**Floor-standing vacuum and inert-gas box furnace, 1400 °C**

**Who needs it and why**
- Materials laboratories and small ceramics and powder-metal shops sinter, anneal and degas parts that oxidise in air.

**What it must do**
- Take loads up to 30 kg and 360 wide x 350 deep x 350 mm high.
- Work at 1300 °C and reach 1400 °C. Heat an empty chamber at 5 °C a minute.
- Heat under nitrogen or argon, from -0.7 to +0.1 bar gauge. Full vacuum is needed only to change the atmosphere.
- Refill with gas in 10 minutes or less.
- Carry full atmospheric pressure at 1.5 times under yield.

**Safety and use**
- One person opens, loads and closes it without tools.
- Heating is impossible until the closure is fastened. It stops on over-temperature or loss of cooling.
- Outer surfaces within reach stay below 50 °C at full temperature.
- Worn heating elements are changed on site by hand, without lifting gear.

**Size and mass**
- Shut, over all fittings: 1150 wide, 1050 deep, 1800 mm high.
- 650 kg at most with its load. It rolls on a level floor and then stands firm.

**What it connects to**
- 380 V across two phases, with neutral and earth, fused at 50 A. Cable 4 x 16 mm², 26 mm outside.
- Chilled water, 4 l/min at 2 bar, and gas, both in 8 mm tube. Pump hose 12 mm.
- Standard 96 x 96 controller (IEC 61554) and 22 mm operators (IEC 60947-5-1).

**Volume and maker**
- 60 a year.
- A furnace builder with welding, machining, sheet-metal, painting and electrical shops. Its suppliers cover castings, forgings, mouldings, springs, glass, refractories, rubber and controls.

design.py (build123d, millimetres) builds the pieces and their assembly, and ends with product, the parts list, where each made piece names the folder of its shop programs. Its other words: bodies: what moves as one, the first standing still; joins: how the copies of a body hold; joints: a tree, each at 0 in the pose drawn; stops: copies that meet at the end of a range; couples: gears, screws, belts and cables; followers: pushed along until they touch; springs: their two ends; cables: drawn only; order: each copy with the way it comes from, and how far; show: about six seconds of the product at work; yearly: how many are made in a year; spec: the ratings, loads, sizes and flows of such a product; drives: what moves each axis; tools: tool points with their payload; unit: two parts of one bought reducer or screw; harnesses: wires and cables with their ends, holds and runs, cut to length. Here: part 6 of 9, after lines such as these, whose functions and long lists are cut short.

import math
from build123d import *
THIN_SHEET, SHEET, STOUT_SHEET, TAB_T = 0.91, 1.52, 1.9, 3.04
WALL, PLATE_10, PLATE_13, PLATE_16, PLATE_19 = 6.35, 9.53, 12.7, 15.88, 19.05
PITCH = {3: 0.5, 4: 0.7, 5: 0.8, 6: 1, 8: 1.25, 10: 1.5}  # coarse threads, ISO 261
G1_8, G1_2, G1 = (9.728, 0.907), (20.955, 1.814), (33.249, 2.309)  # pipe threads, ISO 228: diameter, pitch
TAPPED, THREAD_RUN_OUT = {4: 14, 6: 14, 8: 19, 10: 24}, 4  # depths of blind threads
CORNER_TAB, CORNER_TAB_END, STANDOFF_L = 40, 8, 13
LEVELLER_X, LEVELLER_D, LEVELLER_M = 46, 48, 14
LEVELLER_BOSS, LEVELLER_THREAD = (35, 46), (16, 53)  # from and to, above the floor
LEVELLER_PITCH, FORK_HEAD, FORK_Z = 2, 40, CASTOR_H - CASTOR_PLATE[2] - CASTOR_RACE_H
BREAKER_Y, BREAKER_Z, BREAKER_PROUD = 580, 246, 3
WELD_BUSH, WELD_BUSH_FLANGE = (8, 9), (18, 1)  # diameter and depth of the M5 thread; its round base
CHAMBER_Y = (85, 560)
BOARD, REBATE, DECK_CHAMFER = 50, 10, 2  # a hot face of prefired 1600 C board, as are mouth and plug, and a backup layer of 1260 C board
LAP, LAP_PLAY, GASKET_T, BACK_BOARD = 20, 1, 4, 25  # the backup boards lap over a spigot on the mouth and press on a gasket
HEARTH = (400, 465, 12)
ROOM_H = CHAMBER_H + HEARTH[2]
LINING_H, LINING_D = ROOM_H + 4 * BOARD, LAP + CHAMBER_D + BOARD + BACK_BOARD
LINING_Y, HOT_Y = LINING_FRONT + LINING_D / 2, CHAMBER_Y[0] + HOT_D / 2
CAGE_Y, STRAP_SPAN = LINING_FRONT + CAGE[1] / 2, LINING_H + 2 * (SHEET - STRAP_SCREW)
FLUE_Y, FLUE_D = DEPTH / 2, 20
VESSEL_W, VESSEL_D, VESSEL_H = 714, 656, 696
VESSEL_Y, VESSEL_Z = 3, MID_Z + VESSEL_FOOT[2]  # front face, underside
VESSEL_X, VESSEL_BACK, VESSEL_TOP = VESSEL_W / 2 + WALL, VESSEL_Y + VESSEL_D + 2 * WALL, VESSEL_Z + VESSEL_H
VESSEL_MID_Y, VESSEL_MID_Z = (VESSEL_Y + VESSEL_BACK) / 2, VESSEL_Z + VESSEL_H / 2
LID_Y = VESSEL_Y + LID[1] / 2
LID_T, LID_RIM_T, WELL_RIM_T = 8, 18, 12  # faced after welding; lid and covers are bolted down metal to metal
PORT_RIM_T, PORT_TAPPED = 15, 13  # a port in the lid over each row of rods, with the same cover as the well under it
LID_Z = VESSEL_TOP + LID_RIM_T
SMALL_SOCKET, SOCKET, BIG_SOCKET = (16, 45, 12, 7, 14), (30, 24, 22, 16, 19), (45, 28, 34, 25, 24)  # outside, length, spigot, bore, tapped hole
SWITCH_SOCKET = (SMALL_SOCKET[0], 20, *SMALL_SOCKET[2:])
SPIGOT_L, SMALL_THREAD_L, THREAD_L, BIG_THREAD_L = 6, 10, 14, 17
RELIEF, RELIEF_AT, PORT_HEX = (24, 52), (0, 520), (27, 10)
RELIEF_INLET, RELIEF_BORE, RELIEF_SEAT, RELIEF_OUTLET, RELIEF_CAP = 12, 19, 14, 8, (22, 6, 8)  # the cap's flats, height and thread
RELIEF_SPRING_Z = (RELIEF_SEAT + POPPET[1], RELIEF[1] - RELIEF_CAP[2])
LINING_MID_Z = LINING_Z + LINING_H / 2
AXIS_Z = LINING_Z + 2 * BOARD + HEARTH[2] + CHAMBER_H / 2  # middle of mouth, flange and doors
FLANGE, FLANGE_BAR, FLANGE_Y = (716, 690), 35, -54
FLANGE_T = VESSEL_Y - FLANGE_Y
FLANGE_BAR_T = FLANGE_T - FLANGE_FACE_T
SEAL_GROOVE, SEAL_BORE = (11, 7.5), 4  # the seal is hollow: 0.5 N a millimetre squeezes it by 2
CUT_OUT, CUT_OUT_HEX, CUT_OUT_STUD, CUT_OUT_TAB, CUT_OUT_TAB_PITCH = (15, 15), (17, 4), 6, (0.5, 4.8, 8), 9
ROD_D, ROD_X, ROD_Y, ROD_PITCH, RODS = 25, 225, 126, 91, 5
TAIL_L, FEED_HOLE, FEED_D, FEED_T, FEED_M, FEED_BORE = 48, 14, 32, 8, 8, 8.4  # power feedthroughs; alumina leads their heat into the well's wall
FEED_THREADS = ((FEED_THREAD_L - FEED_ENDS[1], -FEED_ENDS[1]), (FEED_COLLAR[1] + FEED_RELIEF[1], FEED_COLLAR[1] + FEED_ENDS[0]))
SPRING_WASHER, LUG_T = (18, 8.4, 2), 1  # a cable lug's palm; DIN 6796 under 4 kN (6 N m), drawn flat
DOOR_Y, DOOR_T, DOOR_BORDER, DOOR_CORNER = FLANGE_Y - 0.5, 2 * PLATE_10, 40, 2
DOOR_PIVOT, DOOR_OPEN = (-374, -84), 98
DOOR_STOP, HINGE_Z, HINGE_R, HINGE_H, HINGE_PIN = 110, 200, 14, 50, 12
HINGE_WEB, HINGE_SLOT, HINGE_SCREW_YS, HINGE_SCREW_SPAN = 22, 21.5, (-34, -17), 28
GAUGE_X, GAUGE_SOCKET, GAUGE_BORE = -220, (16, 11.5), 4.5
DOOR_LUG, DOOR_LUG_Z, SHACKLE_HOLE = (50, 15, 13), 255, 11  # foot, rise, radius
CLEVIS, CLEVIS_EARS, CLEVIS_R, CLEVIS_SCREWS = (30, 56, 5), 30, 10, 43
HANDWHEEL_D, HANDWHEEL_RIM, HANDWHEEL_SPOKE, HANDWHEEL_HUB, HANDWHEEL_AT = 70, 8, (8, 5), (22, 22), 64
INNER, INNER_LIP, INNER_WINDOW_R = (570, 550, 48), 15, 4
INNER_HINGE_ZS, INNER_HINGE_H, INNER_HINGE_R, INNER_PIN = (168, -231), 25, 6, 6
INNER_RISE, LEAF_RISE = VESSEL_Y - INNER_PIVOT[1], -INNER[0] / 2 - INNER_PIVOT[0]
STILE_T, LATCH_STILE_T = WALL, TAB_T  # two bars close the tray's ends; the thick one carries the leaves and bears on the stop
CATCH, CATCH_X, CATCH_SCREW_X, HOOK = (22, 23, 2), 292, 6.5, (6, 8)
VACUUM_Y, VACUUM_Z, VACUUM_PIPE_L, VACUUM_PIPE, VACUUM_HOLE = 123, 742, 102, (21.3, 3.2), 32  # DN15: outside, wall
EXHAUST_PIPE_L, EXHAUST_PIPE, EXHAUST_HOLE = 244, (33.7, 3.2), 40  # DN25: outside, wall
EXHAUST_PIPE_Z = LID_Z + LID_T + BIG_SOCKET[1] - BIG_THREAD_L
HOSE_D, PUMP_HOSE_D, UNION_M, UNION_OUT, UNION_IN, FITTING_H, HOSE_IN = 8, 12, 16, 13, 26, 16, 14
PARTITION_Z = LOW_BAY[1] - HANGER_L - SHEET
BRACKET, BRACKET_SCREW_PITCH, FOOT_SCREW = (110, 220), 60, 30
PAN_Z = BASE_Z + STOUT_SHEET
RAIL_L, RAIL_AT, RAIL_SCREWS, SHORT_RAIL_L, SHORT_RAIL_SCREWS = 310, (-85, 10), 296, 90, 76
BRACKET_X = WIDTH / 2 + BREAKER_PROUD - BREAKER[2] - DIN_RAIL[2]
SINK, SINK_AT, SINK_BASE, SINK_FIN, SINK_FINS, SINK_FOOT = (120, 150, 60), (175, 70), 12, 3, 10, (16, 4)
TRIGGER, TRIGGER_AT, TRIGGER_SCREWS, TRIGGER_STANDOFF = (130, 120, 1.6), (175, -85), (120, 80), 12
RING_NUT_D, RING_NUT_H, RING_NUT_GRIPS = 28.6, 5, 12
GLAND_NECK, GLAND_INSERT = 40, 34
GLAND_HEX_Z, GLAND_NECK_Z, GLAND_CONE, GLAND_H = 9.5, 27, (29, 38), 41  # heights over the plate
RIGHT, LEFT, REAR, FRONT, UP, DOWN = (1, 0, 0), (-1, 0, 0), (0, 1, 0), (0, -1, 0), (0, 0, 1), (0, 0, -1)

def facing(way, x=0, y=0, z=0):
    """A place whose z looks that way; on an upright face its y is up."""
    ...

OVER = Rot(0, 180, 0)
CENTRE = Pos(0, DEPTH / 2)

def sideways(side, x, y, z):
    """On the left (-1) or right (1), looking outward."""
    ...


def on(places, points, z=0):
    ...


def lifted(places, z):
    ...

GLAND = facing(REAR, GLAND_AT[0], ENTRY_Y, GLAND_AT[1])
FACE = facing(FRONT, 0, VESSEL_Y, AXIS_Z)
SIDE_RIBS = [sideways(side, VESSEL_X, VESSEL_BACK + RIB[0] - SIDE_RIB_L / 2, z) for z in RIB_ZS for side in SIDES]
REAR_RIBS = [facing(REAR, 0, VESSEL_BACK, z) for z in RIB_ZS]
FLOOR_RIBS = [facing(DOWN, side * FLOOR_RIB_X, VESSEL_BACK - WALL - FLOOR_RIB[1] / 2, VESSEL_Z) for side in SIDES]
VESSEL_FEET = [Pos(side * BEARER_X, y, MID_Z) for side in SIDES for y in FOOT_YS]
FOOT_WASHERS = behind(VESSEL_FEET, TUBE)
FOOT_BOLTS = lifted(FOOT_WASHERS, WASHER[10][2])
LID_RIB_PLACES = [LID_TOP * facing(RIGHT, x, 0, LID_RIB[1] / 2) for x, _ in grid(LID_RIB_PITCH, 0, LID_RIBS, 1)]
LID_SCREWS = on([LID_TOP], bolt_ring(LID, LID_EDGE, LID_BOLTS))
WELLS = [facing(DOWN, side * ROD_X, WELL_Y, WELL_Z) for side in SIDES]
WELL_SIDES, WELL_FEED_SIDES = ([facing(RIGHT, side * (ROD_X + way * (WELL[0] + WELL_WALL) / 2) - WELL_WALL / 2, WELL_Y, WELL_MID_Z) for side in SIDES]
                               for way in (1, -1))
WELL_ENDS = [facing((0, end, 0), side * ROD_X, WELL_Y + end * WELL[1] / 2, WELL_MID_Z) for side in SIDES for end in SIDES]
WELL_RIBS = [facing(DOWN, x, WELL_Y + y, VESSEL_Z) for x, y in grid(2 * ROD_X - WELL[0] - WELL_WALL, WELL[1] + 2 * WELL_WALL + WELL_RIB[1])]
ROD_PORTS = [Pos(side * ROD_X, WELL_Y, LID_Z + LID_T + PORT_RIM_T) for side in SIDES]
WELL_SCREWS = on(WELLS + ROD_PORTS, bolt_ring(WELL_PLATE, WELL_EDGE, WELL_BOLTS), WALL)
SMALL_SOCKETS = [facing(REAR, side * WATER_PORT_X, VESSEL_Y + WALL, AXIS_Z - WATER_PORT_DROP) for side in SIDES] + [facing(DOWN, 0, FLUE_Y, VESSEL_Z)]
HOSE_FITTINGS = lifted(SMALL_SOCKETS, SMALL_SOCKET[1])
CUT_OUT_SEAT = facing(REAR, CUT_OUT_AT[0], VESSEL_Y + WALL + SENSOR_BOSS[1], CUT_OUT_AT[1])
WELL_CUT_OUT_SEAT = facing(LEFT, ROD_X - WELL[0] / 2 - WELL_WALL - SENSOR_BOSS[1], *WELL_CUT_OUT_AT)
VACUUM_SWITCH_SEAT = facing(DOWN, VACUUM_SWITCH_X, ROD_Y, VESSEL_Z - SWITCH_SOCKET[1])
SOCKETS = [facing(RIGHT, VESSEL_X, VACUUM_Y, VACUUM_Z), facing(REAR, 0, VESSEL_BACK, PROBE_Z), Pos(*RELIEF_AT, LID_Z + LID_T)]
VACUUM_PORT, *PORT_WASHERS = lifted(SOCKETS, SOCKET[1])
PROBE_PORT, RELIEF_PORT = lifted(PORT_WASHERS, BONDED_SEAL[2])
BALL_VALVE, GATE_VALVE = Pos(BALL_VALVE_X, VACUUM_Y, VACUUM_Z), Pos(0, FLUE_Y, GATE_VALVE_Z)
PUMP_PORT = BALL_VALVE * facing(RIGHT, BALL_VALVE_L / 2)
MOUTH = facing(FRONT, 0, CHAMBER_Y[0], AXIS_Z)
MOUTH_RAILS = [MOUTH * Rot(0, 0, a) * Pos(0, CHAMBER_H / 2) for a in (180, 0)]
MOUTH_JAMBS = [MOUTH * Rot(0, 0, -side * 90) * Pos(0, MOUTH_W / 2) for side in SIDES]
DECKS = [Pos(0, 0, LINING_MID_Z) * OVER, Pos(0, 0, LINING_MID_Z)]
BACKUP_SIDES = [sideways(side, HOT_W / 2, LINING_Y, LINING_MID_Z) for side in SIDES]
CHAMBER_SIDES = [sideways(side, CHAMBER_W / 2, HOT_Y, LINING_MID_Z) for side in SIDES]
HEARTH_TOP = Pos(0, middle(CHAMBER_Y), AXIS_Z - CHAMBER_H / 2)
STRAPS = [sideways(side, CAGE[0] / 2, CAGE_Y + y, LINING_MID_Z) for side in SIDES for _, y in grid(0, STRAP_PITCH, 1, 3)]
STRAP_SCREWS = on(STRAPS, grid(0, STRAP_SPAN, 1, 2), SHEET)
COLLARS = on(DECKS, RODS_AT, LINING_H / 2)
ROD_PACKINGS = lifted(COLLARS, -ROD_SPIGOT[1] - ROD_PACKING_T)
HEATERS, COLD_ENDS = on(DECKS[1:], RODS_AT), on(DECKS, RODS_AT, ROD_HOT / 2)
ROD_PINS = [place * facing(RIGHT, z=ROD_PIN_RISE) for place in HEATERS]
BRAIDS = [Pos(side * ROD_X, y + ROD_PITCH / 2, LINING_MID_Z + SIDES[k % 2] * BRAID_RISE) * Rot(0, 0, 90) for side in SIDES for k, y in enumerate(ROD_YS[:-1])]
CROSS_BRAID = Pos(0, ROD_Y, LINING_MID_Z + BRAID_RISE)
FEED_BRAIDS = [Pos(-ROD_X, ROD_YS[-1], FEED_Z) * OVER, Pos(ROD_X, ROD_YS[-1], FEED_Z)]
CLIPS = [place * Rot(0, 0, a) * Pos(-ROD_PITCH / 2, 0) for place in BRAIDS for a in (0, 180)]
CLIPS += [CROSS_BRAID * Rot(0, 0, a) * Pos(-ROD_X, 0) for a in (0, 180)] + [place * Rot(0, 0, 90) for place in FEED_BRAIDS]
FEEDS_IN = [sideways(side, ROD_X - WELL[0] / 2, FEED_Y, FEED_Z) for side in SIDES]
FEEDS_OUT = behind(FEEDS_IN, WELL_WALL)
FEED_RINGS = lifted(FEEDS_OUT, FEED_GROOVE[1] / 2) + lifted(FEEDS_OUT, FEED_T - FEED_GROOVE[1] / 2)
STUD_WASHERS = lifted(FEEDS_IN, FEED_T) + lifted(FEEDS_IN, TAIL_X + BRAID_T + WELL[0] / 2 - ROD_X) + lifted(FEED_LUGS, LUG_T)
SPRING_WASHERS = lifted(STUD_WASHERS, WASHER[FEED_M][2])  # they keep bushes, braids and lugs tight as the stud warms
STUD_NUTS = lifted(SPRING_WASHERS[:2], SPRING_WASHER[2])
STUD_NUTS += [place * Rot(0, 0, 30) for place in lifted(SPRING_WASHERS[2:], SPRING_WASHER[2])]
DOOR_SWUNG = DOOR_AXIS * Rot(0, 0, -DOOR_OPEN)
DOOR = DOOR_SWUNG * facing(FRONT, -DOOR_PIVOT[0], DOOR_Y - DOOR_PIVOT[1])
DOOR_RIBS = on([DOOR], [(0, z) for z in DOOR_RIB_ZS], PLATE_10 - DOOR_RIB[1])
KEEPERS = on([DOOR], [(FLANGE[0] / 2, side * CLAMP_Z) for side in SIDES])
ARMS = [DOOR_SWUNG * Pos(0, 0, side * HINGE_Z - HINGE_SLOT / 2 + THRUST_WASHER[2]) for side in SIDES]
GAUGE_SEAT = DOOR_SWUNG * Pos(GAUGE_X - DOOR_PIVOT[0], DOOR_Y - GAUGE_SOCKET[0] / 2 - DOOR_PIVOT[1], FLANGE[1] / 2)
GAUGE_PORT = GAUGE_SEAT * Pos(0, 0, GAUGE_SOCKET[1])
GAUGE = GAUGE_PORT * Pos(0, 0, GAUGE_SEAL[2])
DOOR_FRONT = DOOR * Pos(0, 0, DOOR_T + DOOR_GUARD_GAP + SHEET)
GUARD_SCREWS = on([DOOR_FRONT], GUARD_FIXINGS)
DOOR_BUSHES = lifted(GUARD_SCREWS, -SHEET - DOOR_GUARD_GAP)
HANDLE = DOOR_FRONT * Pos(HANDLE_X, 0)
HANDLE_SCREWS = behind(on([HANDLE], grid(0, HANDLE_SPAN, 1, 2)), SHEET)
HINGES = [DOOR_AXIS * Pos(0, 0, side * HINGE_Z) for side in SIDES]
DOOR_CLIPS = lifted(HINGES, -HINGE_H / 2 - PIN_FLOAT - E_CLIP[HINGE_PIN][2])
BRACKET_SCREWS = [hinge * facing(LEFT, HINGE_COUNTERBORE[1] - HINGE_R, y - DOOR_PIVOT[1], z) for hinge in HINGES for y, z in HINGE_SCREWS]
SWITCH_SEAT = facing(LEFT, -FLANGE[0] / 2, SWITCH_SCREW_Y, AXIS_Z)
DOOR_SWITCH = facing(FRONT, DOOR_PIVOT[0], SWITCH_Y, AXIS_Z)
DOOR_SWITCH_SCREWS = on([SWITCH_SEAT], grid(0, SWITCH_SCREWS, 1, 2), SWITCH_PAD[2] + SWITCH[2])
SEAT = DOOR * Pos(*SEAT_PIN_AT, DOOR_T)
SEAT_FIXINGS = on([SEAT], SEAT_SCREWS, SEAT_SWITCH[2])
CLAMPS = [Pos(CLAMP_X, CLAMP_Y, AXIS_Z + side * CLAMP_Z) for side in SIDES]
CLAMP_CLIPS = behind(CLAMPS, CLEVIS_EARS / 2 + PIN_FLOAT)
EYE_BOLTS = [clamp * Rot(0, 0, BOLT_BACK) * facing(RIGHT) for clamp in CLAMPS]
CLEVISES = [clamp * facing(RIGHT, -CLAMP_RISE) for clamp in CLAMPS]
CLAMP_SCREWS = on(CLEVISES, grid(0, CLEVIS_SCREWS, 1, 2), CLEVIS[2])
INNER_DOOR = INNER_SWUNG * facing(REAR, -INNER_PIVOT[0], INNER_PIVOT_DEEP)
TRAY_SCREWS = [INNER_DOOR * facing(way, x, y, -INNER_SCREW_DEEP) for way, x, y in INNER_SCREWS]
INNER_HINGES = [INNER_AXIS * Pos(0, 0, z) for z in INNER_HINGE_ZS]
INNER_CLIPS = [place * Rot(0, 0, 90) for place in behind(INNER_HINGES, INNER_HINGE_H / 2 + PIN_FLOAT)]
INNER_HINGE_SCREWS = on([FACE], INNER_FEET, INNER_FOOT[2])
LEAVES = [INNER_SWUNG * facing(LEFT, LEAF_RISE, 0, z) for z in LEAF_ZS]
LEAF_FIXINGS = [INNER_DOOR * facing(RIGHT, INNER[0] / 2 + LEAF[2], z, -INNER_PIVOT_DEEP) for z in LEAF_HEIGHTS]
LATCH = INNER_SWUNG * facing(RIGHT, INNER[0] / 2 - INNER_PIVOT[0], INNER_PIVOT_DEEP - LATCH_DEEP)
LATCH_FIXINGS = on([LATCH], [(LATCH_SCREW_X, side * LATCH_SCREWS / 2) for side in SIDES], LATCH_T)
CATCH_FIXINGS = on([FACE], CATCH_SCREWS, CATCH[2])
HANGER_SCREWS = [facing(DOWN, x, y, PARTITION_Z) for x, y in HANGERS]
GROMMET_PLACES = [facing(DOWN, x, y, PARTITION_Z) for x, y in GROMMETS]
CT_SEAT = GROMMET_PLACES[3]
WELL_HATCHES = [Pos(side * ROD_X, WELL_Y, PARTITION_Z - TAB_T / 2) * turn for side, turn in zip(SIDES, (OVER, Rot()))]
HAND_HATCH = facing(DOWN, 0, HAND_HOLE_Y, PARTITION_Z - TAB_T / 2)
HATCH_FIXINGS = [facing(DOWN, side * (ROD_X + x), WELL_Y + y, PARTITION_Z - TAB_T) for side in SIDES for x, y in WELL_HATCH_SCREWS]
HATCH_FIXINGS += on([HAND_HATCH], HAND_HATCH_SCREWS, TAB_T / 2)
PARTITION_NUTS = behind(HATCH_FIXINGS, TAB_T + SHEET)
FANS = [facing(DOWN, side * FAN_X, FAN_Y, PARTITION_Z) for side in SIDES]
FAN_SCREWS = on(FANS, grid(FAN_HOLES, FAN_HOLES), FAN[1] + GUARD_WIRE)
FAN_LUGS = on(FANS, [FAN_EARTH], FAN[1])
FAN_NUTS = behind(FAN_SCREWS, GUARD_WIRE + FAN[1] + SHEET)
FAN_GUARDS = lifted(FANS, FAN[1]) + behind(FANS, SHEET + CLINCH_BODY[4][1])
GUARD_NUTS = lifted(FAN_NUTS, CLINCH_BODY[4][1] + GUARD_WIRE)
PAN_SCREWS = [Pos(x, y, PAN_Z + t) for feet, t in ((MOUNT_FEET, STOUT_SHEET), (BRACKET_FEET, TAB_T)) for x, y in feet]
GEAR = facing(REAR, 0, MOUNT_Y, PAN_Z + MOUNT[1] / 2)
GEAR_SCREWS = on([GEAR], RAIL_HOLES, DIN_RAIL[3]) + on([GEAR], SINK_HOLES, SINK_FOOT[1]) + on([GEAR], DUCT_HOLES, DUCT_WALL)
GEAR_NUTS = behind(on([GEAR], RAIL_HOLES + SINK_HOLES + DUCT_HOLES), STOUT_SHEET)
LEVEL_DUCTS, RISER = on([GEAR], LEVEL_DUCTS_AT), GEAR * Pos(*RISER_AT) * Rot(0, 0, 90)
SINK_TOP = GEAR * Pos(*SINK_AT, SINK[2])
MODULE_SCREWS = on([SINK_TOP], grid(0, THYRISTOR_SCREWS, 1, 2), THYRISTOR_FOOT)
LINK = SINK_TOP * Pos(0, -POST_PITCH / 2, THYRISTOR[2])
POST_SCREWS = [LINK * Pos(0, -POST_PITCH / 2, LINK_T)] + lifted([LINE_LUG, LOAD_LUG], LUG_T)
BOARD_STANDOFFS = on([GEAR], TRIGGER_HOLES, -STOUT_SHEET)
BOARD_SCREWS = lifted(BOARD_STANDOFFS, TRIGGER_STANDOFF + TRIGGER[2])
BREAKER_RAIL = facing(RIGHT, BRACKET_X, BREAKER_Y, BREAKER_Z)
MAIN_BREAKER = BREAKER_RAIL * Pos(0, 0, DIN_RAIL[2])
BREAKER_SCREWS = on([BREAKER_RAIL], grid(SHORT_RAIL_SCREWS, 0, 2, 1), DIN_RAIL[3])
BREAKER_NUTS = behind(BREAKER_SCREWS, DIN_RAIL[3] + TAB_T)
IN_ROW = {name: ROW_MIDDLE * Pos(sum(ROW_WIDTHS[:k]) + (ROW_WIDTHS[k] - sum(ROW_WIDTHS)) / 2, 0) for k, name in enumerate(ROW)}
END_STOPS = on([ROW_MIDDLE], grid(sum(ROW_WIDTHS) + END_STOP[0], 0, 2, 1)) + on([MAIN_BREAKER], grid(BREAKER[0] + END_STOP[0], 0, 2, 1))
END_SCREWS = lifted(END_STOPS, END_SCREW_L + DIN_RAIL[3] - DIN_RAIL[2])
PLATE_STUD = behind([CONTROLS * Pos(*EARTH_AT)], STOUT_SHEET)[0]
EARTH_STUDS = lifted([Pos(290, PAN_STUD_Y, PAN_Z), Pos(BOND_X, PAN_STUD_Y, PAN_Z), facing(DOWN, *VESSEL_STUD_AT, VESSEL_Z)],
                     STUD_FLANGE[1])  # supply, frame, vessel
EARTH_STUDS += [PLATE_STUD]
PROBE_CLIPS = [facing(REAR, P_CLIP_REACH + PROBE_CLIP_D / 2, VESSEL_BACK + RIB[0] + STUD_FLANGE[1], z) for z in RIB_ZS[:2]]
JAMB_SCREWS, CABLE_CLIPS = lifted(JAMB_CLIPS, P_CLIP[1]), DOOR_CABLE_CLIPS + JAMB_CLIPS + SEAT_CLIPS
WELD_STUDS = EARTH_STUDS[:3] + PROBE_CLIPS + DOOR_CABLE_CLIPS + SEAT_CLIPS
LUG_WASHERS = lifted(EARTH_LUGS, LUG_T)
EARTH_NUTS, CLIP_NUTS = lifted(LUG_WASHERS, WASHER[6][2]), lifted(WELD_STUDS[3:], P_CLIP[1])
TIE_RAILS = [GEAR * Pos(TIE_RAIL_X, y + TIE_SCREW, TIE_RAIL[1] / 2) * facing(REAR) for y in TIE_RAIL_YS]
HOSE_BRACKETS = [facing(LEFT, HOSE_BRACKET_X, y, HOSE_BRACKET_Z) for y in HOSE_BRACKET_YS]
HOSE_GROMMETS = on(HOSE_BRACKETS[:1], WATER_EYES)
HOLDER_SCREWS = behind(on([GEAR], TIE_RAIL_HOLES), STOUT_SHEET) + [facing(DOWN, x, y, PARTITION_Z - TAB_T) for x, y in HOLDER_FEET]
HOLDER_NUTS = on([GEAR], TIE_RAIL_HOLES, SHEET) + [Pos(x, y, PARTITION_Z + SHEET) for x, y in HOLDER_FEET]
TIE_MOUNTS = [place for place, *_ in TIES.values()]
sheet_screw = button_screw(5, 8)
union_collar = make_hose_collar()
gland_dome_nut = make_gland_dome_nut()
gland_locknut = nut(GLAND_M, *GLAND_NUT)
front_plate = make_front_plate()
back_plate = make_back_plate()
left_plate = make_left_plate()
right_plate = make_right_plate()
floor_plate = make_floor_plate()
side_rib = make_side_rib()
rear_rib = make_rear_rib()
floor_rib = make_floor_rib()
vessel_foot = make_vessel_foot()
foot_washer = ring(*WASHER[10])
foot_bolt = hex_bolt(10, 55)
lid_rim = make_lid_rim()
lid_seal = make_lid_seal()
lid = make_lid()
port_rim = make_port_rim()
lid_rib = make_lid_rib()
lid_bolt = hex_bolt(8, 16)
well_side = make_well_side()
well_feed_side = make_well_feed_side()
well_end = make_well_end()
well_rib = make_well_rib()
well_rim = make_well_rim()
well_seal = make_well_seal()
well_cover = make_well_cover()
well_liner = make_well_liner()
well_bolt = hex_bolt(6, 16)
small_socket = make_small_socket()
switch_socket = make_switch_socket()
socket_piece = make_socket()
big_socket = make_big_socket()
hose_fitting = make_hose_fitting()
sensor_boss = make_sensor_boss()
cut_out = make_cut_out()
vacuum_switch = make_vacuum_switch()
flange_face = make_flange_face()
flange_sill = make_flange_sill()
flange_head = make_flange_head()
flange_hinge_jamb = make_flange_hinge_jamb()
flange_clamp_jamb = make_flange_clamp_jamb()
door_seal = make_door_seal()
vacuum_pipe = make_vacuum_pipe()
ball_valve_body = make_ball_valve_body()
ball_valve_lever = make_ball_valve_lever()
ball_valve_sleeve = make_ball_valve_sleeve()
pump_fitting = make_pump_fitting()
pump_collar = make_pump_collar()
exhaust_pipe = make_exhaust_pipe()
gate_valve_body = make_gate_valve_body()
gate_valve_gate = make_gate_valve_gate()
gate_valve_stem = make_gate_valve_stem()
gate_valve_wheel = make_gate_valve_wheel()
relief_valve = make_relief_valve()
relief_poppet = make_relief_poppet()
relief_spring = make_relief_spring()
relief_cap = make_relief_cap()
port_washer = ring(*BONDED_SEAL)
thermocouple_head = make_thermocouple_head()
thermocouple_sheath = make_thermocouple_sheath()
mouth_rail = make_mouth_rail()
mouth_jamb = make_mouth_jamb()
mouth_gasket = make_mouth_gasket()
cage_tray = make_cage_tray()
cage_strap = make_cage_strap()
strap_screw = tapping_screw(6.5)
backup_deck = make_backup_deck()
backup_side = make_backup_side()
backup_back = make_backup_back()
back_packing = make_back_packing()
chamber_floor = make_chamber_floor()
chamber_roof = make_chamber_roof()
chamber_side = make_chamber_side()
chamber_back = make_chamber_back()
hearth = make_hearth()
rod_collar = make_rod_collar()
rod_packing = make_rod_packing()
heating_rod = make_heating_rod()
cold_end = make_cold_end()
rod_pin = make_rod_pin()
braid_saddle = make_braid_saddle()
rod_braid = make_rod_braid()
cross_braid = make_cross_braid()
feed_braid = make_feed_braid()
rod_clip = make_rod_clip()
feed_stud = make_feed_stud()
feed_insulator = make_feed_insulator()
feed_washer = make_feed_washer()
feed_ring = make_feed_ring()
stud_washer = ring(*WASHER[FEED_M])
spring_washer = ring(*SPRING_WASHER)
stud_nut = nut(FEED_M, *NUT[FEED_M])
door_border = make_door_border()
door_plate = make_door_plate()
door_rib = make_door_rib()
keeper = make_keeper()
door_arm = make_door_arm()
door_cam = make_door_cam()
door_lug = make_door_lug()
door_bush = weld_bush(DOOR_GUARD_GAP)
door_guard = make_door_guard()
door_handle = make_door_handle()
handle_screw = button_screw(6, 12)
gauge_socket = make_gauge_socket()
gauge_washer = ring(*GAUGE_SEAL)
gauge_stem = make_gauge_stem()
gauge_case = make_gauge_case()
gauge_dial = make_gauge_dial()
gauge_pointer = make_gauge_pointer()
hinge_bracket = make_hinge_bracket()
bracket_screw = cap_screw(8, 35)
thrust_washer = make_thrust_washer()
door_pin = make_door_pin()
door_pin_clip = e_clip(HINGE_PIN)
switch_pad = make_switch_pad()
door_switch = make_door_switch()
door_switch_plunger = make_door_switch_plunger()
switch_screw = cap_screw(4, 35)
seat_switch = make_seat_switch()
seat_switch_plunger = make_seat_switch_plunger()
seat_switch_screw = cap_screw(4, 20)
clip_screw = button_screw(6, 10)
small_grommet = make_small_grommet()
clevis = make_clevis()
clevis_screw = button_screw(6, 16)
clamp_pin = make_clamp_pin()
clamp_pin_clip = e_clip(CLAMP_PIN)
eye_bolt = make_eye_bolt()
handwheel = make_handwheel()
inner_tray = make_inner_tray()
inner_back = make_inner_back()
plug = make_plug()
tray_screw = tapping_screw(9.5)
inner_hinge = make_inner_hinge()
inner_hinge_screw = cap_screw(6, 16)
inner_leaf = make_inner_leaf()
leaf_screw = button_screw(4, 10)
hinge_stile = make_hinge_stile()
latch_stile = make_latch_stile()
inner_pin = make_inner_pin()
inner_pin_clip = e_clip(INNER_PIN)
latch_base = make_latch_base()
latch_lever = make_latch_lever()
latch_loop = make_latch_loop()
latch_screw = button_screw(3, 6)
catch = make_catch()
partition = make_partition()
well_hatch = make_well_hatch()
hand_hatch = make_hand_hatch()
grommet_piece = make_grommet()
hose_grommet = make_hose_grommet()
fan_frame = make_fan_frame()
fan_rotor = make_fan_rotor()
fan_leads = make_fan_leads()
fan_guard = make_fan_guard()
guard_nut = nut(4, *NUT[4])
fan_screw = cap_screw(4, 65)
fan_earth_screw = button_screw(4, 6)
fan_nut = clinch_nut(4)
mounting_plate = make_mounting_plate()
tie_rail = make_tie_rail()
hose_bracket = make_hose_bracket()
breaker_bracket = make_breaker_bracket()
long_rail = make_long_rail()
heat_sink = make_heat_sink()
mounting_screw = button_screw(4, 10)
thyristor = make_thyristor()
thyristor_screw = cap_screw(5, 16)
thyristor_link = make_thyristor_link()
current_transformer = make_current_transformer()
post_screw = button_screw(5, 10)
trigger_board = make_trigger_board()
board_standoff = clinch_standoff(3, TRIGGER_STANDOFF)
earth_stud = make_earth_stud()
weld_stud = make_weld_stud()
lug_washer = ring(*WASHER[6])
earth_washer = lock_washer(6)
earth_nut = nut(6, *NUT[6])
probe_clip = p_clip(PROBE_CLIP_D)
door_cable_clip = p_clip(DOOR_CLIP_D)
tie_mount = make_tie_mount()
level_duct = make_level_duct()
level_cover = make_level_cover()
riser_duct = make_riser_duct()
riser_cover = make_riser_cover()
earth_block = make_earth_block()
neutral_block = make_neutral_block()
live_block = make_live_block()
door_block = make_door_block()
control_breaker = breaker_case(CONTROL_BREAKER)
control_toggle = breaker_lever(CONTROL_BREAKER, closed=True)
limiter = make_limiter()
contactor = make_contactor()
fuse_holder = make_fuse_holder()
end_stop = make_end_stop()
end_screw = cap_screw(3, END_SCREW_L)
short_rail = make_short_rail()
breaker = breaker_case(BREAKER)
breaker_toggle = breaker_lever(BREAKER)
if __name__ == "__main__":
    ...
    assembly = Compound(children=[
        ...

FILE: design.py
        GLAND * gland_dome_nut,  # Gland dome nut-1
        GLAND * facing(DOWN, z=-TAB_T) * gland_locknut,  # Gland locknut-1
        FACE * Pos(0, 0, -WALL) * front_plate,  # Front plate-1
        facing(REAR, 0, VESSEL_BACK - WALL, VESSEL_MID_Z) * back_plate,  # Back plate-1
        sideways(-1, VESSEL_W / 2, VESSEL_MID_Y, VESSEL_MID_Z) * left_plate,  # Left plate-1
        sideways(1, VESSEL_W / 2, VESSEL_MID_Y, VESSEL_MID_Z) * right_plate,  # Right plate-1
        Pos(0, VESSEL_MID_Y, VESSEL_Z) * floor_plate,  # Floor plate-1
        *[place * side_rib for place in SIDE_RIBS],  # Side rib
        *[place * rear_rib for place in REAR_RIBS],  # Rear rib
        *[place * floor_rib for place in FLOOR_RIBS],  # Floor rib
        *[place * vessel_foot for place in VESSEL_FEET],  # Vessel foot
        *[place * foot_washer for place in FOOT_WASHERS],  # Foot washer
        *[place * foot_bolt for place in FOOT_BOLTS],  # Foot bolt
        Pos(0, LID_Y, VESSEL_TOP) * lid_rim,  # Lid rim-1
        Pos(0, LID_Y, LID_Z) * lid_seal,  # Lid seal-1
        Pos(0, LID_Y, LID_Z) * lid,  # Lid-1
        *[place * port_rim for place in lifted(ROD_PORTS, -PORT_RIM_T)],  # Port rim
        *[place * lid_rib for place in LID_RIB_PLACES],  # Lid rib
        *[place * lid_bolt for place in LID_SCREWS],  # Lid bolt
        *[place * well_side for place in WELL_SIDES],  # Well side
        *[place * well_feed_side for place in WELL_FEED_SIDES],  # Well feed side
        *[place * well_end for place in WELL_ENDS],  # Well end
        *[place * well_rib for place in WELL_RIBS],  # Well rib
        *[place * well_rim for place in lifted(WELLS, -WELL_RIM_T)],  # Well rim
        *[place * well_seal for place in WELLS + ROD_PORTS],  # Well seal
        *[place * well_cover for place in WELLS + ROD_PORTS],  # Well cover
        *[place * OVER * well_liner for place in WELLS],  # Well liner
        *[place * well_bolt for place in WELL_SCREWS],  # Well bolt
        *[place * small_socket for place in SMALL_SOCKETS],  # Small socket
        *[place * socket_piece for place in SOCKETS],  # Socket
        Pos(0, FLUE_Y, LID_Z + LID_T) * big_socket,  # Big socket-1
        *[place * hose_fitting for place in HOSE_FITTINGS],  # Hose fitting
        *[place * union_collar for place in lifted(HOSE_FITTINGS, FITTING_H)],  # Hose collar
        *[place * OVER * sensor_boss for place in (CUT_OUT_SEAT, WELL_CUT_OUT_SEAT)],  # Sensor boss
        CUT_OUT_SEAT * cut_out,  # Flange cut-out-1
        WELL_CUT_OUT_SEAT * cut_out,  # Well cut-out-1
        VACUUM_SWITCH_SEAT * Pos(0, 0, -SWITCH_SOCKET[1]) * switch_socket,  # Switch socket-1
        VACUUM_SWITCH_SEAT * vacuum_switch,  # Vacuum switch-1
        FACE * Pos(0, 0, FLANGE_BAR_T) * flange_face,  # Flange face-1
        FACE * Pos(0, -FLANGE[1] / 2) * flange_sill,  # Flange sill-1
        FACE * Rot(0, 0, 180) * Pos(0, -FLANGE[1] / 2) * flange_head,  # Flange head-1
        FACE * Rot(0, 0, -90) * Pos(0, -FLANGE[0] / 2) * flange_hinge_jamb,  # Flange hinge jamb-1
        FACE * Rot(0, 0, 90) * Pos(0, -FLANGE[0] / 2) * flange_clamp_jamb,  # Flange clamp jamb-1
        FACE * Pos(0, 0, FLANGE_T - SEAL_GROOVE[1]) * door_seal,  # Door seal-1
        VACUUM_PORT * Pos(0, 0, -THREAD_L) * vacuum_pipe,  # Vacuum pipe-1
        BALL_VALVE * ball_valve_body,  # Ball valve body-1
        BALL_VALVE * ball_valve_lever,  # Ball valve lever-1
        BALL_VALVE * ball_valve_sleeve,  # Ball valve sleeve-1
        PUMP_PORT * pump_fitting,  # Pump fitting-1
        PUMP_PORT * Pos(0, 0, FITTING_H) * pump_collar,  # Pump collar-1
        Pos(0, FLUE_Y, EXHAUST_PIPE_Z) * exhaust_pipe,  # Exhaust pipe-1
        GATE_VALVE * gate_valve_body,  # Gate valve body-1
        GATE_VALVE * gate_valve_gate,  # Gate valve gate-1
        GATE_VALVE * gate_valve_stem,  # Gate valve stem-1
        GATE_VALVE * gate_valve_wheel,  # Gate valve wheel-1
        RELIEF_PORT * relief_valve,  # Relief valve-1
        RELIEF_PORT * Pos(0, 0, RELIEF_SEAT) * relief_poppet,  # Relief poppet-1
        RELIEF_PORT * Pos(0, 0, RELIEF_SPRING_Z[0]) * relief_spring,  # Relief spring-1
        RELIEF_PORT * Pos(0, 0, RELIEF[1]) * relief_cap,  # Relief cap-1
        *[place * port_washer for place in PORT_WASHERS],  # Port washer
        PROBE_PORT * thermocouple_head,  # Thermocouple head-1
        PROBE_PORT * thermocouple_sheath,  # Thermocouple sheath-1
        *[place * mouth_rail for place in MOUTH_RAILS],  # Mouth rail
        *[place * mouth_jamb for place in MOUTH_JAMBS],  # Mouth jamb
        MOUTH * Pos(0, 0, LAP) * mouth_gasket,  # Mouth gasket-1
        *[place * cage_tray for place in on(DECKS, [(0, CAGE_Y)], LINING_H / 2 + SHEET)],  # Cage tray
        *[place * cage_strap for place in STRAPS],  # Cage strap
        *[place * strap_screw for place in STRAP_SCREWS],  # Strap screw
        *[place * backup_deck for place in on(DECKS, [(0, LINING_Y)], LINING_H / 2 - BOARD)],  # Backup deck
        *[place * backup_side for place in BACKUP_SIDES],  # Backup side
        facing(REAR, 0, CHAMBER_Y[1] + BOARD, LINING_MID_Z) * backup_back,  # Backup back-1
        facing(FRONT, 0, VESSEL_BACK - WALL, LINING_MID_Z) * back_packing,  # Back packing-1
        DECKS[0] * Pos(0, HOT_Y, ROOM_H / 2) * chamber_floor,  # Chamber floor-1
        DECKS[1] * Pos(0, HOT_Y, ROOM_H / 2) * chamber_roof,  # Chamber roof-1
        *[place * chamber_side for place in CHAMBER_SIDES],  # Chamber side
        facing(REAR, 0, CHAMBER_Y[1], LINING_MID_Z) * chamber_back,  # Chamber back-1
        HEARTH_TOP * Pos(0, 0, -HEARTH[2]) * hearth,  # Hearth-1
        *[place * rod_collar for place in COLLARS],  # Rod collar
        *[place * rod_packing for place in ROD_PACKINGS],  # Rod packing
        *[place * heating_rod for place in HEATERS],  # Heating rod
        *[place * cold_end for place in COLD_ENDS],  # Cold end
        *[place * rod_pin for place in ROD_PINS],  # Rod pin
        DECKS[1] * Pos(0, ROD_Y, LINING_H / 2) * braid_saddle,  # Braid saddle-1
        *[place * rod_braid for place in BRAIDS],  # Rod braid
        CROSS_BRAID * cross_braid,  # Cross braid-1
        *[place * feed_braid for place in FEED_BRAIDS],  # Feed braid
        *[place * rod_clip for place in CLIPS],  # Rod clip
        *[place * feed_stud for place in lifted(FEEDS_OUT, FEED_T)],  # Feed stud
        *[place * feed_insulator for place in FEEDS_OUT],  # Feed insulator
        *[place * feed_washer for place in FEEDS_IN],  # Feed washer
        *[place * feed_ring for place in FEED_RINGS],  # Feed ring

        *[place * stud_washer for place in STUD_WASHERS],  # Stud washer
        *[place * spring_washer for place in SPRING_WASHERS],  # Conical washer
        *[place * stud_nut for place in STUD_NUTS],  # Stud nut
        DOOR * door_border,  # Door border-1
        DOOR * Pos(0, 0, PLATE_10) * door_plate,  # Door plate-1
        *[place * door_rib for place in DOOR_RIBS],  # Door rib
        *[place * keeper for place in KEEPERS],  # Keeper
        *[place * door_arm for place in ARMS],  # Door arm
        DOOR_SWUNG * door_cam,  # Door cam-1
        DOOR * facing(RIGHT, 0, DOOR_LUG_Z, DOOR_T) * door_lug,  # Door lug-1
        *[place * door_bush for place in DOOR_BUSHES],  # Door bush
        DOOR_FRONT * door_guard,  # Door guard-1
        *[place * sheet_screw for place in GUARD_SCREWS],  # Door guard screw
        HANDLE * door_handle,  # Door handle-1
        *[place * handle_screw for place in HANDLE_SCREWS],  # Handle screw
        GAUGE_SEAT * gauge_socket,  # Gauge socket-1
        GAUGE_PORT * gauge_washer,  # Gauge washer-1
        GAUGE * gauge_stem,  # Gauge stem-1
        GAUGE * gauge_case,  # Gauge case-1
        GAUGE * gauge_dial,  # Gauge dial-1
        GAUGE * gauge_pointer,  # Gauge pointer-1
        *[place * hinge_bracket for place in HINGES],  # Hinge bracket
        *[place * bracket_screw for place in BRACKET_SCREWS],  # Bracket screw
        *[place * thrust_washer for place in lifted(HINGES, -HINGE_SLOT / 2)],  # Thrust washer
        *[place * door_pin for place in lifted(HINGES, HINGE_H / 2)],  # Door pin
        *[place * door_pin_clip for place in DOOR_CLIPS],  # Door pin clip
        SWITCH_SEAT * switch_pad,  # Switch pad-1
        DOOR_SWITCH * door_switch,  # Door switch-1
        DOOR_SWITCH * door_switch_plunger,  # Door switch plunger-1
        *[place * switch_screw for place in DOOR_SWITCH_SCREWS],  # Switch screw
        SEAT * seat_switch,  # Seat switch-1
        SEAT * seat_switch_plunger,  # Seat switch plunger-1
        *[place * seat_switch_screw for place in SEAT_FIXINGS],  # Seat switch screw
        facing(FRONT, DOOR_PIVOT[0], 0, AXIS_Z) * small_grommet,  # Small grommet-1
        *[place * clevis for place in CLEVISES],  # Clevis
        *[place * clevis_screw for place in CLAMP_SCREWS],  # Clevis screw
        *[place * clamp_pin for place in lifted(CLAMPS, CLEVIS_EARS / 2)],  # Clamp pin
        *[place * clamp_pin_clip for place in CLAMP_CLIPS],  # Clamp pin clip
        *[place * eye_bolt for place in EYE_BOLTS],  # Eye bolt
        *[place * handwheel for place in lifted(EYE_BOLTS, HANDWHEEL_AT)],  # Handwheel
        INNER_DOOR * inner_tray,  # Inner tray-1
        INNER_DOOR * Pos(0, 0, -INNER[2]) * Rot(180, 0, 0) * inner_back,  # Inner back-1
        INNER_DOOR * plug,  # Plug-1
        *[place * tray_screw for place in TRAY_SCREWS],  # Tray screw
        *[place * facing(FRONT, y=INNER_RISE) * inner_hinge for place in INNER_HINGES],  # Inner hinge
        *[place * inner_hinge_screw for place in INNER_HINGE_SCREWS],  # Inner hinge screw
        *[place * inner_leaf for place in LEAVES],  # Inner leaf
        *[place * leaf_screw for place in LEAF_FIXINGS],  # Leaf screw
        INNER_DOOR * facing(RIGHT, INNER[0] / 2 - STILE_T) * hinge_stile,  # Hinge stile-1
        INNER_DOOR * facing(LEFT, LATCH_STILE_T - INNER[0] / 2) * latch_stile,  # Latch stile-1
        *[place * inner_pin for place in lifted(INNER_HINGES, INNER_HINGE_H / 2)],  # Inner pin
        *[place * inner_pin_clip for place in INNER_CLIPS],  # Inner pin clip
        LATCH * latch_base,  # Latch base-1
        LATCH * latch_lever,  # Latch lever-1
        LATCH * latch_loop,  # Latch loop-1
        *[place * latch_screw for place in LATCH_FIXINGS],  # Latch screw
        FACE * Pos(CATCH_X, 0) * catch,  # Catch-1
        *[place * latch_screw for place in CATCH_FIXINGS],  # Catch screw
        CENTRE * facing(DOWN, z=PARTITION_Z) * partition,  # Partition-1
        *[place * well_hatch for place in WELL_HATCHES],  # Well hatch
        HAND_HATCH * hand_hatch,  # Hand hatch-1
        *[place * mounting_screw for place in HATCH_FIXINGS],  # Hatch screw
        *[place * fan_nut for place in PARTITION_NUTS],  # Hatch nut
        *[place * clevis_screw for place in HANGER_SCREWS],  # Hanger screw
        *[place * grommet_piece for place in GROMMET_PLACES],  # Grommet
        *[place * hose_grommet for place in HOSE_GROMMETS],  # Hose grommet
        *[place * fan_frame for place in FANS],  # Fan frame
        *[place * fan_rotor for place in FANS],  # Fan rotor
        *[place * fan_leads for place in FANS],  # Fan leads
        *[place * fan_guard for place in FAN_GUARDS],  # Fan guard
        *[place * guard_nut for place in GUARD_NUTS],  # Guard nut
        *[place * fan_screw for place in FAN_SCREWS],  # Fan screw
        *[place * fan_earth_screw for place in lifted(FAN_LUGS, LUG_T)],  # Fan earth screw
        *[place * fan_nut for place in FAN_NUTS],  # Fan nut
        GEAR * mounting_plate,  # Mounting plate-1
        *[place * tie_rail for place in TIE_RAILS],  # Tie rail
        *[place * hose_bracket for place in HOSE_BRACKETS],  # Hose bracket
        *[place * mounting_screw for place in HOLDER_SCREWS],  # Holder screw
        *[place * fan_nut for place in HOLDER_NUTS],  # Holder nut
        facing(RIGHT, BRACKET_X, BREAKER_Y, PAN_Z + BRACKET[1] / 2) * breaker_bracket,  # Breaker bracket-1
        *[place * sheet_screw for place in PAN_SCREWS],  # Pan screw
        GEAR * Pos(*RAIL_AT) * long_rail,  # Long rail-1
        GEAR * Pos(*SINK_AT) * heat_sink,  # Heat sink-1
        *[place * mounting_screw for place in GEAR_SCREWS],  # Mounting screw
        *[place * fan_nut for place in GEAR_NUTS],  # Mounting nut
        SINK_TOP * thyristor,  # Thyristor-1
        *[place * thyristor_screw for place in MODULE_SCREWS],  # Thyristor screw
        LINK * thyristor_link,  # Thyristor link-1
        CT_SEAT * current_transformer,  # Current transformer-1
        *[place * post_screw for place in POST_SCREWS],  # Terminal screw
        GEAR * Pos(*TRIGGER_AT, TRIGGER_STANDOFF - STOUT_SHEET) * trigger_board,  # Trigger board-1
        *[place * board_standoff for place in BOARD_STANDOFFS],  # Board standoff
        *[place * latch_screw for place in BOARD_SCREWS],  # Board screw
        PLATE_STUD * Pos(0, 0, -STOUT_SHEET) * earth_stud,  # Earth stud-1
        *[place * weld_stud for place in WELD_STUDS],  # Weld stud
        *[place * lug_washer for place in LUG_WASHERS],  # Lug washer
        *[place * earth_washer for place in EARTH_STUDS],  # Earth washer
        *[place * earth_nut for place in EARTH_NUTS],  # Earth nut
        *[place * probe_clip for place in PROBE_CLIPS],  # Probe cable clip
        *[place * door_cable_clip for place in CABLE_CLIPS],  # Door cable clip
        *[place * clip_screw for place in JAMB_SCREWS],  # Clip screw
        *[place * earth_nut for place in CLIP_NUTS],  # Clip nut
        *[place * tie_mount for place in TIE_MOUNTS],  # Tie mount
        *[place * level_duct for place in LEVEL_DUCTS],  # Level duct
        *[place * level_cover for place in LEVEL_DUCTS],  # Level cover
        RISER * riser_duct,  # Riser duct-1
        RISER * riser_cover,  # Riser cover-1
        IN_ROW["Earth block"] * earth_block,  # Earth block-1
        IN_ROW["Neutral block"] * neutral_block,  # Neutral block-1
        IN_ROW["Live block"] * live_block,  # Live block-1
        IN_ROW["Door block"] * door_block,  # Door block-1
        IN_ROW["Limiter"] * limiter,  # Limiter-1
        IN_ROW["Control breaker"] * control_breaker,  # Control breaker-1
        IN_ROW["Control breaker"] * control_toggle,  # Control toggle-1
        IN_ROW["Contactor"] * contactor,  # Contactor-1
        IN_ROW["Fuse holder"] * fuse_holder,  # Fuse holder-1
        *[place * end_stop for place in END_STOPS],  # End stop
        *[place * end_screw for place in END_SCREWS],  # End stop screw
        BREAKER_RAIL * short_rail,  # Short rail-1
        *[place * mounting_screw for place in BREAKER_SCREWS],  # Rail screw
        *[place * fan_nut for place in BREAKER_NUTS],  # Rail nut
        MAIN_BREAKER * breaker,  # Breaker-1
        MAIN_BREAKER * breaker_toggle,  # Breaker toggle-1
    ])


# ---------------------------------------------------------------- product

WHITE, SLATE, BLACK, FIBRE = "#e6e5e8 paint", "#434955 paint", "#1c1c1f paint", "#f4f2ee ceramic"
STEEL, SHEET_STEEL, STAINLESS, GALVANISED = "mild steel S235", "steel DC01", "stainless steel 304", "galvanised steel DX51D"
STRONG_STEEL, PIN_STEEL = "structural steel S355", "stainless steel 17-4PH"


def made(material, finish, *names, **more):
    return {name: {"folder": name.lower().replace(" ", "_"), "material": material, "finish": finish, **more} for name in names}


def standard(size, *names, **more):
    return {name: {"bought": size, **more} for name in names}


def unit(sold_as, *parts):
    """A bought unit; each part is name, material, finish, grams and perhaps further entries."""
    return {name: {"bought": sold_as, "material": material, "finish": finish, "grams": grams, **dict(*more)} for name, material, finish, grams, *more in parts}


def threads(*each):
    """Each thread is male or not, (diameter, pitch) and its two ends: heights on z, or points."""
    return {"threads": [{"male": male, "d": d, "pitch": pitch,
                         **{key: list(end) if isinstance(end, tuple) else [0, 0, end] for key, end in zip(("from", "to"), ends)}}
                        for male, (d, pitch), *ends in each]}


def socket_thread(size, thread):
    return threads((False, thread, size[1], size[1] - size[4]))


def pipe_threads(length, thread, deep):
    return threads((True, thread, deep + THREAD_RUN_OUT, 0), (True, thread, length - deep - THREAD_RUN_OUT, length))


M22, FLEXIBLE, A2 = (22, 1.5), {"flexible": True}, {"material": "stainless steel A2", "finish": STAINLESS}
DOME_THREAD = ((GLAND_NECK, 1.5), GLAND_HEX_Z + 1, GLAND_NECK_Z)
RING_NUT = threads((False, M22, -STOUT_SHEET, -STOUT_SHEET - RING_NUT_H))


def push_button(name, contact, colour):
    return unit(f"momentary switch with raised cap 26, for a 22 mm hole, 240 V 3 A, 1 {contact}",
                (f"{name} barrel", "pa66", "black plastic", 12, threads((True, M22, -1, -14))),
                (f"{name} button", "pc", f"{colour} plastic", 2.5),
                (f"{name} nut", "pa66", "grey plastic", 3, RING_NUT), (f"{name} blocks", "pa66", "grey plastic", 19))


def thermal_cut_out(name, opens):
    return unit(f"bimetal thermal cut-out, opens at {opens} C, 250 V 10 A, M4 stud, 4.8 tabs",
                (name, "ceramic on a brass base", "white plastic", 14, threads((True, (4, PITCH[4]), 0, -CUT_OUT_STUD))))


def weld_bushes(name, length):
    return unit(f"weld standoff M5 x {length} with round base 18",
                (name, STEEL, SLATE, round(0.4 * length), threads((False, (5, PITCH[5]), length, length - WELD_BUSH[1]))))


PIECES = {
    **made(STEEL, WHITE, "Post", "Cross rail", "Side rail", "Top cross rail", "Top side rail", "Bearer",
           "Bearer sleeve", "Hanger", "Side ledge", "Cross ledge", "Castor pad", "Corner tab", "Front tab", "Entry plate"),
    **made(SHEET_STEEL, WHITE, "Floor pan", "Roof", "Front panel", "Fascia"),
    **made(SHEET_STEEL, SLATE, "Lower left panel", "Upper left panel", "Lower right panel",
           "Upper right panel", "Lower rear panel", "Upper rear panel", "Door guard"),
    **made(SHEET_STEEL, BLACK, "Grille", "Control plate", "Left shield", "Right shield", "Rear shield", "Roof shield"),
    **made(STEEL, WHITE, "Recess rail", "Recess stile"),
    **made("phenolic laminate", "black plastic", "Breaker cover"),
    **made(GALVANISED, "zinc steel", "Partition", "Well hatch", "Hand hatch", "Mounting plate", "Breaker bracket", "Tie rail", "Hose bracket"),
    **made(STRONG_STEEL, WHITE, "Front plate", "Back plate", "Left plate", "Right plate", "Floor plate",
           "Side rib", "Rear rib", "Floor rib", "Lid rim", "Port rim", "Well side", "Well feed side", "Well end", "Well rib", "Well rim"),
    **made(STEEL, WHITE, "Vessel foot", "Lid", "Lid rib", "Well cover",
           "Flange face", "Flange sill", "Flange head", "Flange hinge jamb", "Flange clamp jamb", "Sensor boss"),
    **made(STEEL, WHITE, "Small socket", **socket_thread(SMALL_SOCKET, G1_8)),
    **made(STEEL, WHITE, "Switch socket", **socket_thread(SWITCH_SOCKET, G1_8)),
    **made(STEEL, WHITE, "Socket", **socket_thread(SOCKET, G1_2)),
    **made(STEEL, WHITE, "Big socket", **socket_thread(BIG_SOCKET, G1)),
    **made(STEEL, WHITE, "Vacuum pipe", **pipe_threads(VACUUM_PIPE_L, G1_2, THREAD_L)),
    **made(STAINLESS, STAINLESS, "Exhaust pipe", **pipe_threads(EXHAUST_PIPE_L, G1, BIG_THREAD_L)),
    **made("ceramic fibre board", FIBRE, "Mouth rail", "Mouth jamb", "Plug", "Backup deck", "Backup side",
           "Backup back", "Chamber floor", "Chamber roof", "Chamber side", "Chamber back", "Braid saddle"),
    **made(STAINLESS, STAINLESS, "Cage tray", "Cage strap", "Inner back", "Clevis"),
    **made(PIN_STEEL, STAINLESS, "Clamp pin", "Door pin", "Inner pin"),
    **made("ceramic Al2O3", FIBRE, "Rod collar", "Rod pin", "Feed insulator", "Feed washer"),
    **made("ceramic C410", "#d9c9a8 ceramic", "Well liner"),
    **made("copper", "copper", "Feed stud", **threads(*[(True, (FEED_M, PITCH[FEED_M]), *span) for span in FEED_THREADS])),
    **made("copper", "copper", "Thyristor link"),
    **made(STRONG_STEEL, SLATE, "Door border", "Door plate", "Door arm", "Keeper", "Door cam"),
    **made(STEEL, SLATE, "Door rib", "Door lug"),
    **made(STEEL, SLATE, "Gauge socket", **threads((False, G1_8, GAUGE_SOCKET[1], 0))),
    **made(STEEL, WHITE, "Hinge bracket", "Switch pad"),
    **made("phosphor bronze", "phosphor bronze", "Thrust washer"),
    **made(STAINLESS, WHITE, "Inner tray", "Hinge stile", "Latch stile"),
    **made(STEEL, "blackened steel", "Inner hinge", "Inner leaf"),
    **made("FR4", "green plastic", "Trigger board"),
    **made(STEEL, WHITE, "Top rear rail", "Post plug", "Valve plate"),
    **made(STAINLESS, STAINLESS, "Pipe cover"),
    **standard("ISO4017 M6x16", "Well bolt"),
    **standard("ISO4017 M8x12", "Castor screw"),  # set with thread lock, as are the screws of hinges, clevises, latch and handle
    **standard("ISO4017 M8x16", "Lid bolt"),
    **standard("ISO4017 M10x55", "Foot bolt"),
    **standard("ISO7380 M3x6", "Latch screw", "Catch screw", "Board screw", "Control plate screw", **A2),
    **standard("ISO7380 M4x6", "Fan earth screw", "Pipe cover screw"),
    **standard("ISO7380 M4x10", "Leaf screw", **A2),
    **standard("ISO7380 M4x10", "Mounting screw", "Rail screw", "Holder screw", "Hatch screw"),
    **standard("ISO7380 M5x8", "Pan screw", "Shield screw", "Door guard screw"),
    **standard("ISO7380 M5x10", "Terminal screw", "Panel screw"),
    **standard("ISO7380 M5x12", "Fold screw"),
    **standard("ISO7380 M6x10", "Clip screw"),
    **standard("ISO7380 M6x12", "Handle screw"),
    **standard("ISO7380 M6x16", "Clevis screw", "Hanger screw", **A2),
    **standard("ISO4762 M3x30", "End stop screw"),
    **standard("ISO4762 M4x20", "Seat switch screw"),
    **standard("ISO4762 M4x35", "Switch screw"),
    **standard("ISO4762 M4x65", "Fan screw"),
    **standard("ISO4762 M6x16", "Inner hinge screw", **A2),
    **standard("ISO4762 M5x16", "Thyristor screw"),
    **standard("ISO4762 M8x16", "Top rail bolt"),
    **standard("ISO4762 M8x35", "Bracket screw"),
    **standard("ISO10642 M3x6", "Cover screw"),
    **standard("TAPPING 3.5x6.5", "Strap screw", **A2),
    **standard("TAPPING 3.5x9.5", "Tray screw", **A2),
    **standard("ISO4032 M4", "Guard nut"),
    **standard("ISO4032 M6", "Earth nut", "Clip nut"),
    **standard("ISO4032 M8", "Stud nut", material="brass", finish="brass"),
    **standard("ISO7089 M6", "Lug washer"),
    **standard("ISO7089 M8", "Stud washer", material="brass", finish="brass"),
    **standard("ISO7089 M10", "Foot washer"),
    **standard("CLINCH M3", "Cover nut"),
    **standard("CLINCH M4", "Fan nut", "Mounting nut", "Rail nut", "Holder nut", "Hatch nut", "Pipe cover nut"),
    **standard("CLINCH M5", "Pan nut", "Fold nut"),
    **standard("STANDOFF M3x12", "Board standoff"),
    **unit("weld boss M5, 16 x 13, with pilot 8", ("Panel standoff", STEEL, WHITE, 20, threads((False, (5, PITCH[5]), STANDOFF_L, STANDOFF_L - WELD_BUSH[1])))),
    **standard("STUD M6x16", "Earth stud"),
    **standard("DIN6799 5", "Inner pin clip", **A2),
    **standard("DIN6799 6", "Clamp pin clip", **A2),
    **standard("DIN6799 9", "Door pin clip", **A2),
    **standard("ORING 19x2.5", "Feed ring", material="FKM rubber"),
    **unit("heavy swivel castor with cast nylon wheel 50 and levelling foot, plate 90 x 64, 300 kg", ("Castor plate", STEEL, BLACK, 330),
           ("Castor fork", STEEL, BLACK, 300, threads((False, (LEVELLER_M, LEVELLER_PITCH), *[(LEVELLER_X, 0, z) for z in LEVELLER_BOSS]))),
           ("Castor axle", "zinc steel", "zinc steel", 38), ("Castor wheel", "PA6 cast", "black plastic", 100),
           ("Castor foot", "zinc steel", "#59616b paint", 190, threads((True, (LEVELLER_M, LEVELLER_PITCH), *[(LEVELLER_X, 0, z) for z in LEVELLER_THREAD])))),
    **unit("programmable panel temperature controller 96 x 96, type S input, 4 to 20 mA output, 230 V 5 W", ("Controller case", "abs", "black plastic", 290),
           ("Controller clamp", "abs", "grey plastic", 12), ("Controller digits", "acrylic", "red, lit", 0.8),
           ("Controller terminals", "zinc steel", "zinc steel", 11)),
    **push_button("Stop", "NC", "red"),
    **push_button("Start", "NO", "green"),
    **unit("on-off selector switch for a 22 mm hole, maintained, 1 NO, 240 V 3 A", ("Selector head", "pa6", "black plastic", 12, threads((True, M22, -1, -12))),
           ("Selector nut", "pa6", "grey plastic", 2.5, RING_NUT),
           ("Selector handle", "pa6", "black plastic", 7), ("Selector contacts", "pa6", "grey plastic", 20)),
    **unit("signal lamp 22 mm, LED, 230 V AC, red, screw terminals", ("Lamp body", "pa6", "black plastic", 11.3, threads((True, M22, 0, -27))),
           ("Lamp lens", "pc", "#7a1820 plastic", 3.6), ("Lamp nut", "pa6", "black plastic", 2, RING_NUT), ("Lamp terminals", "zinc steel", "zinc steel", 2.4)),
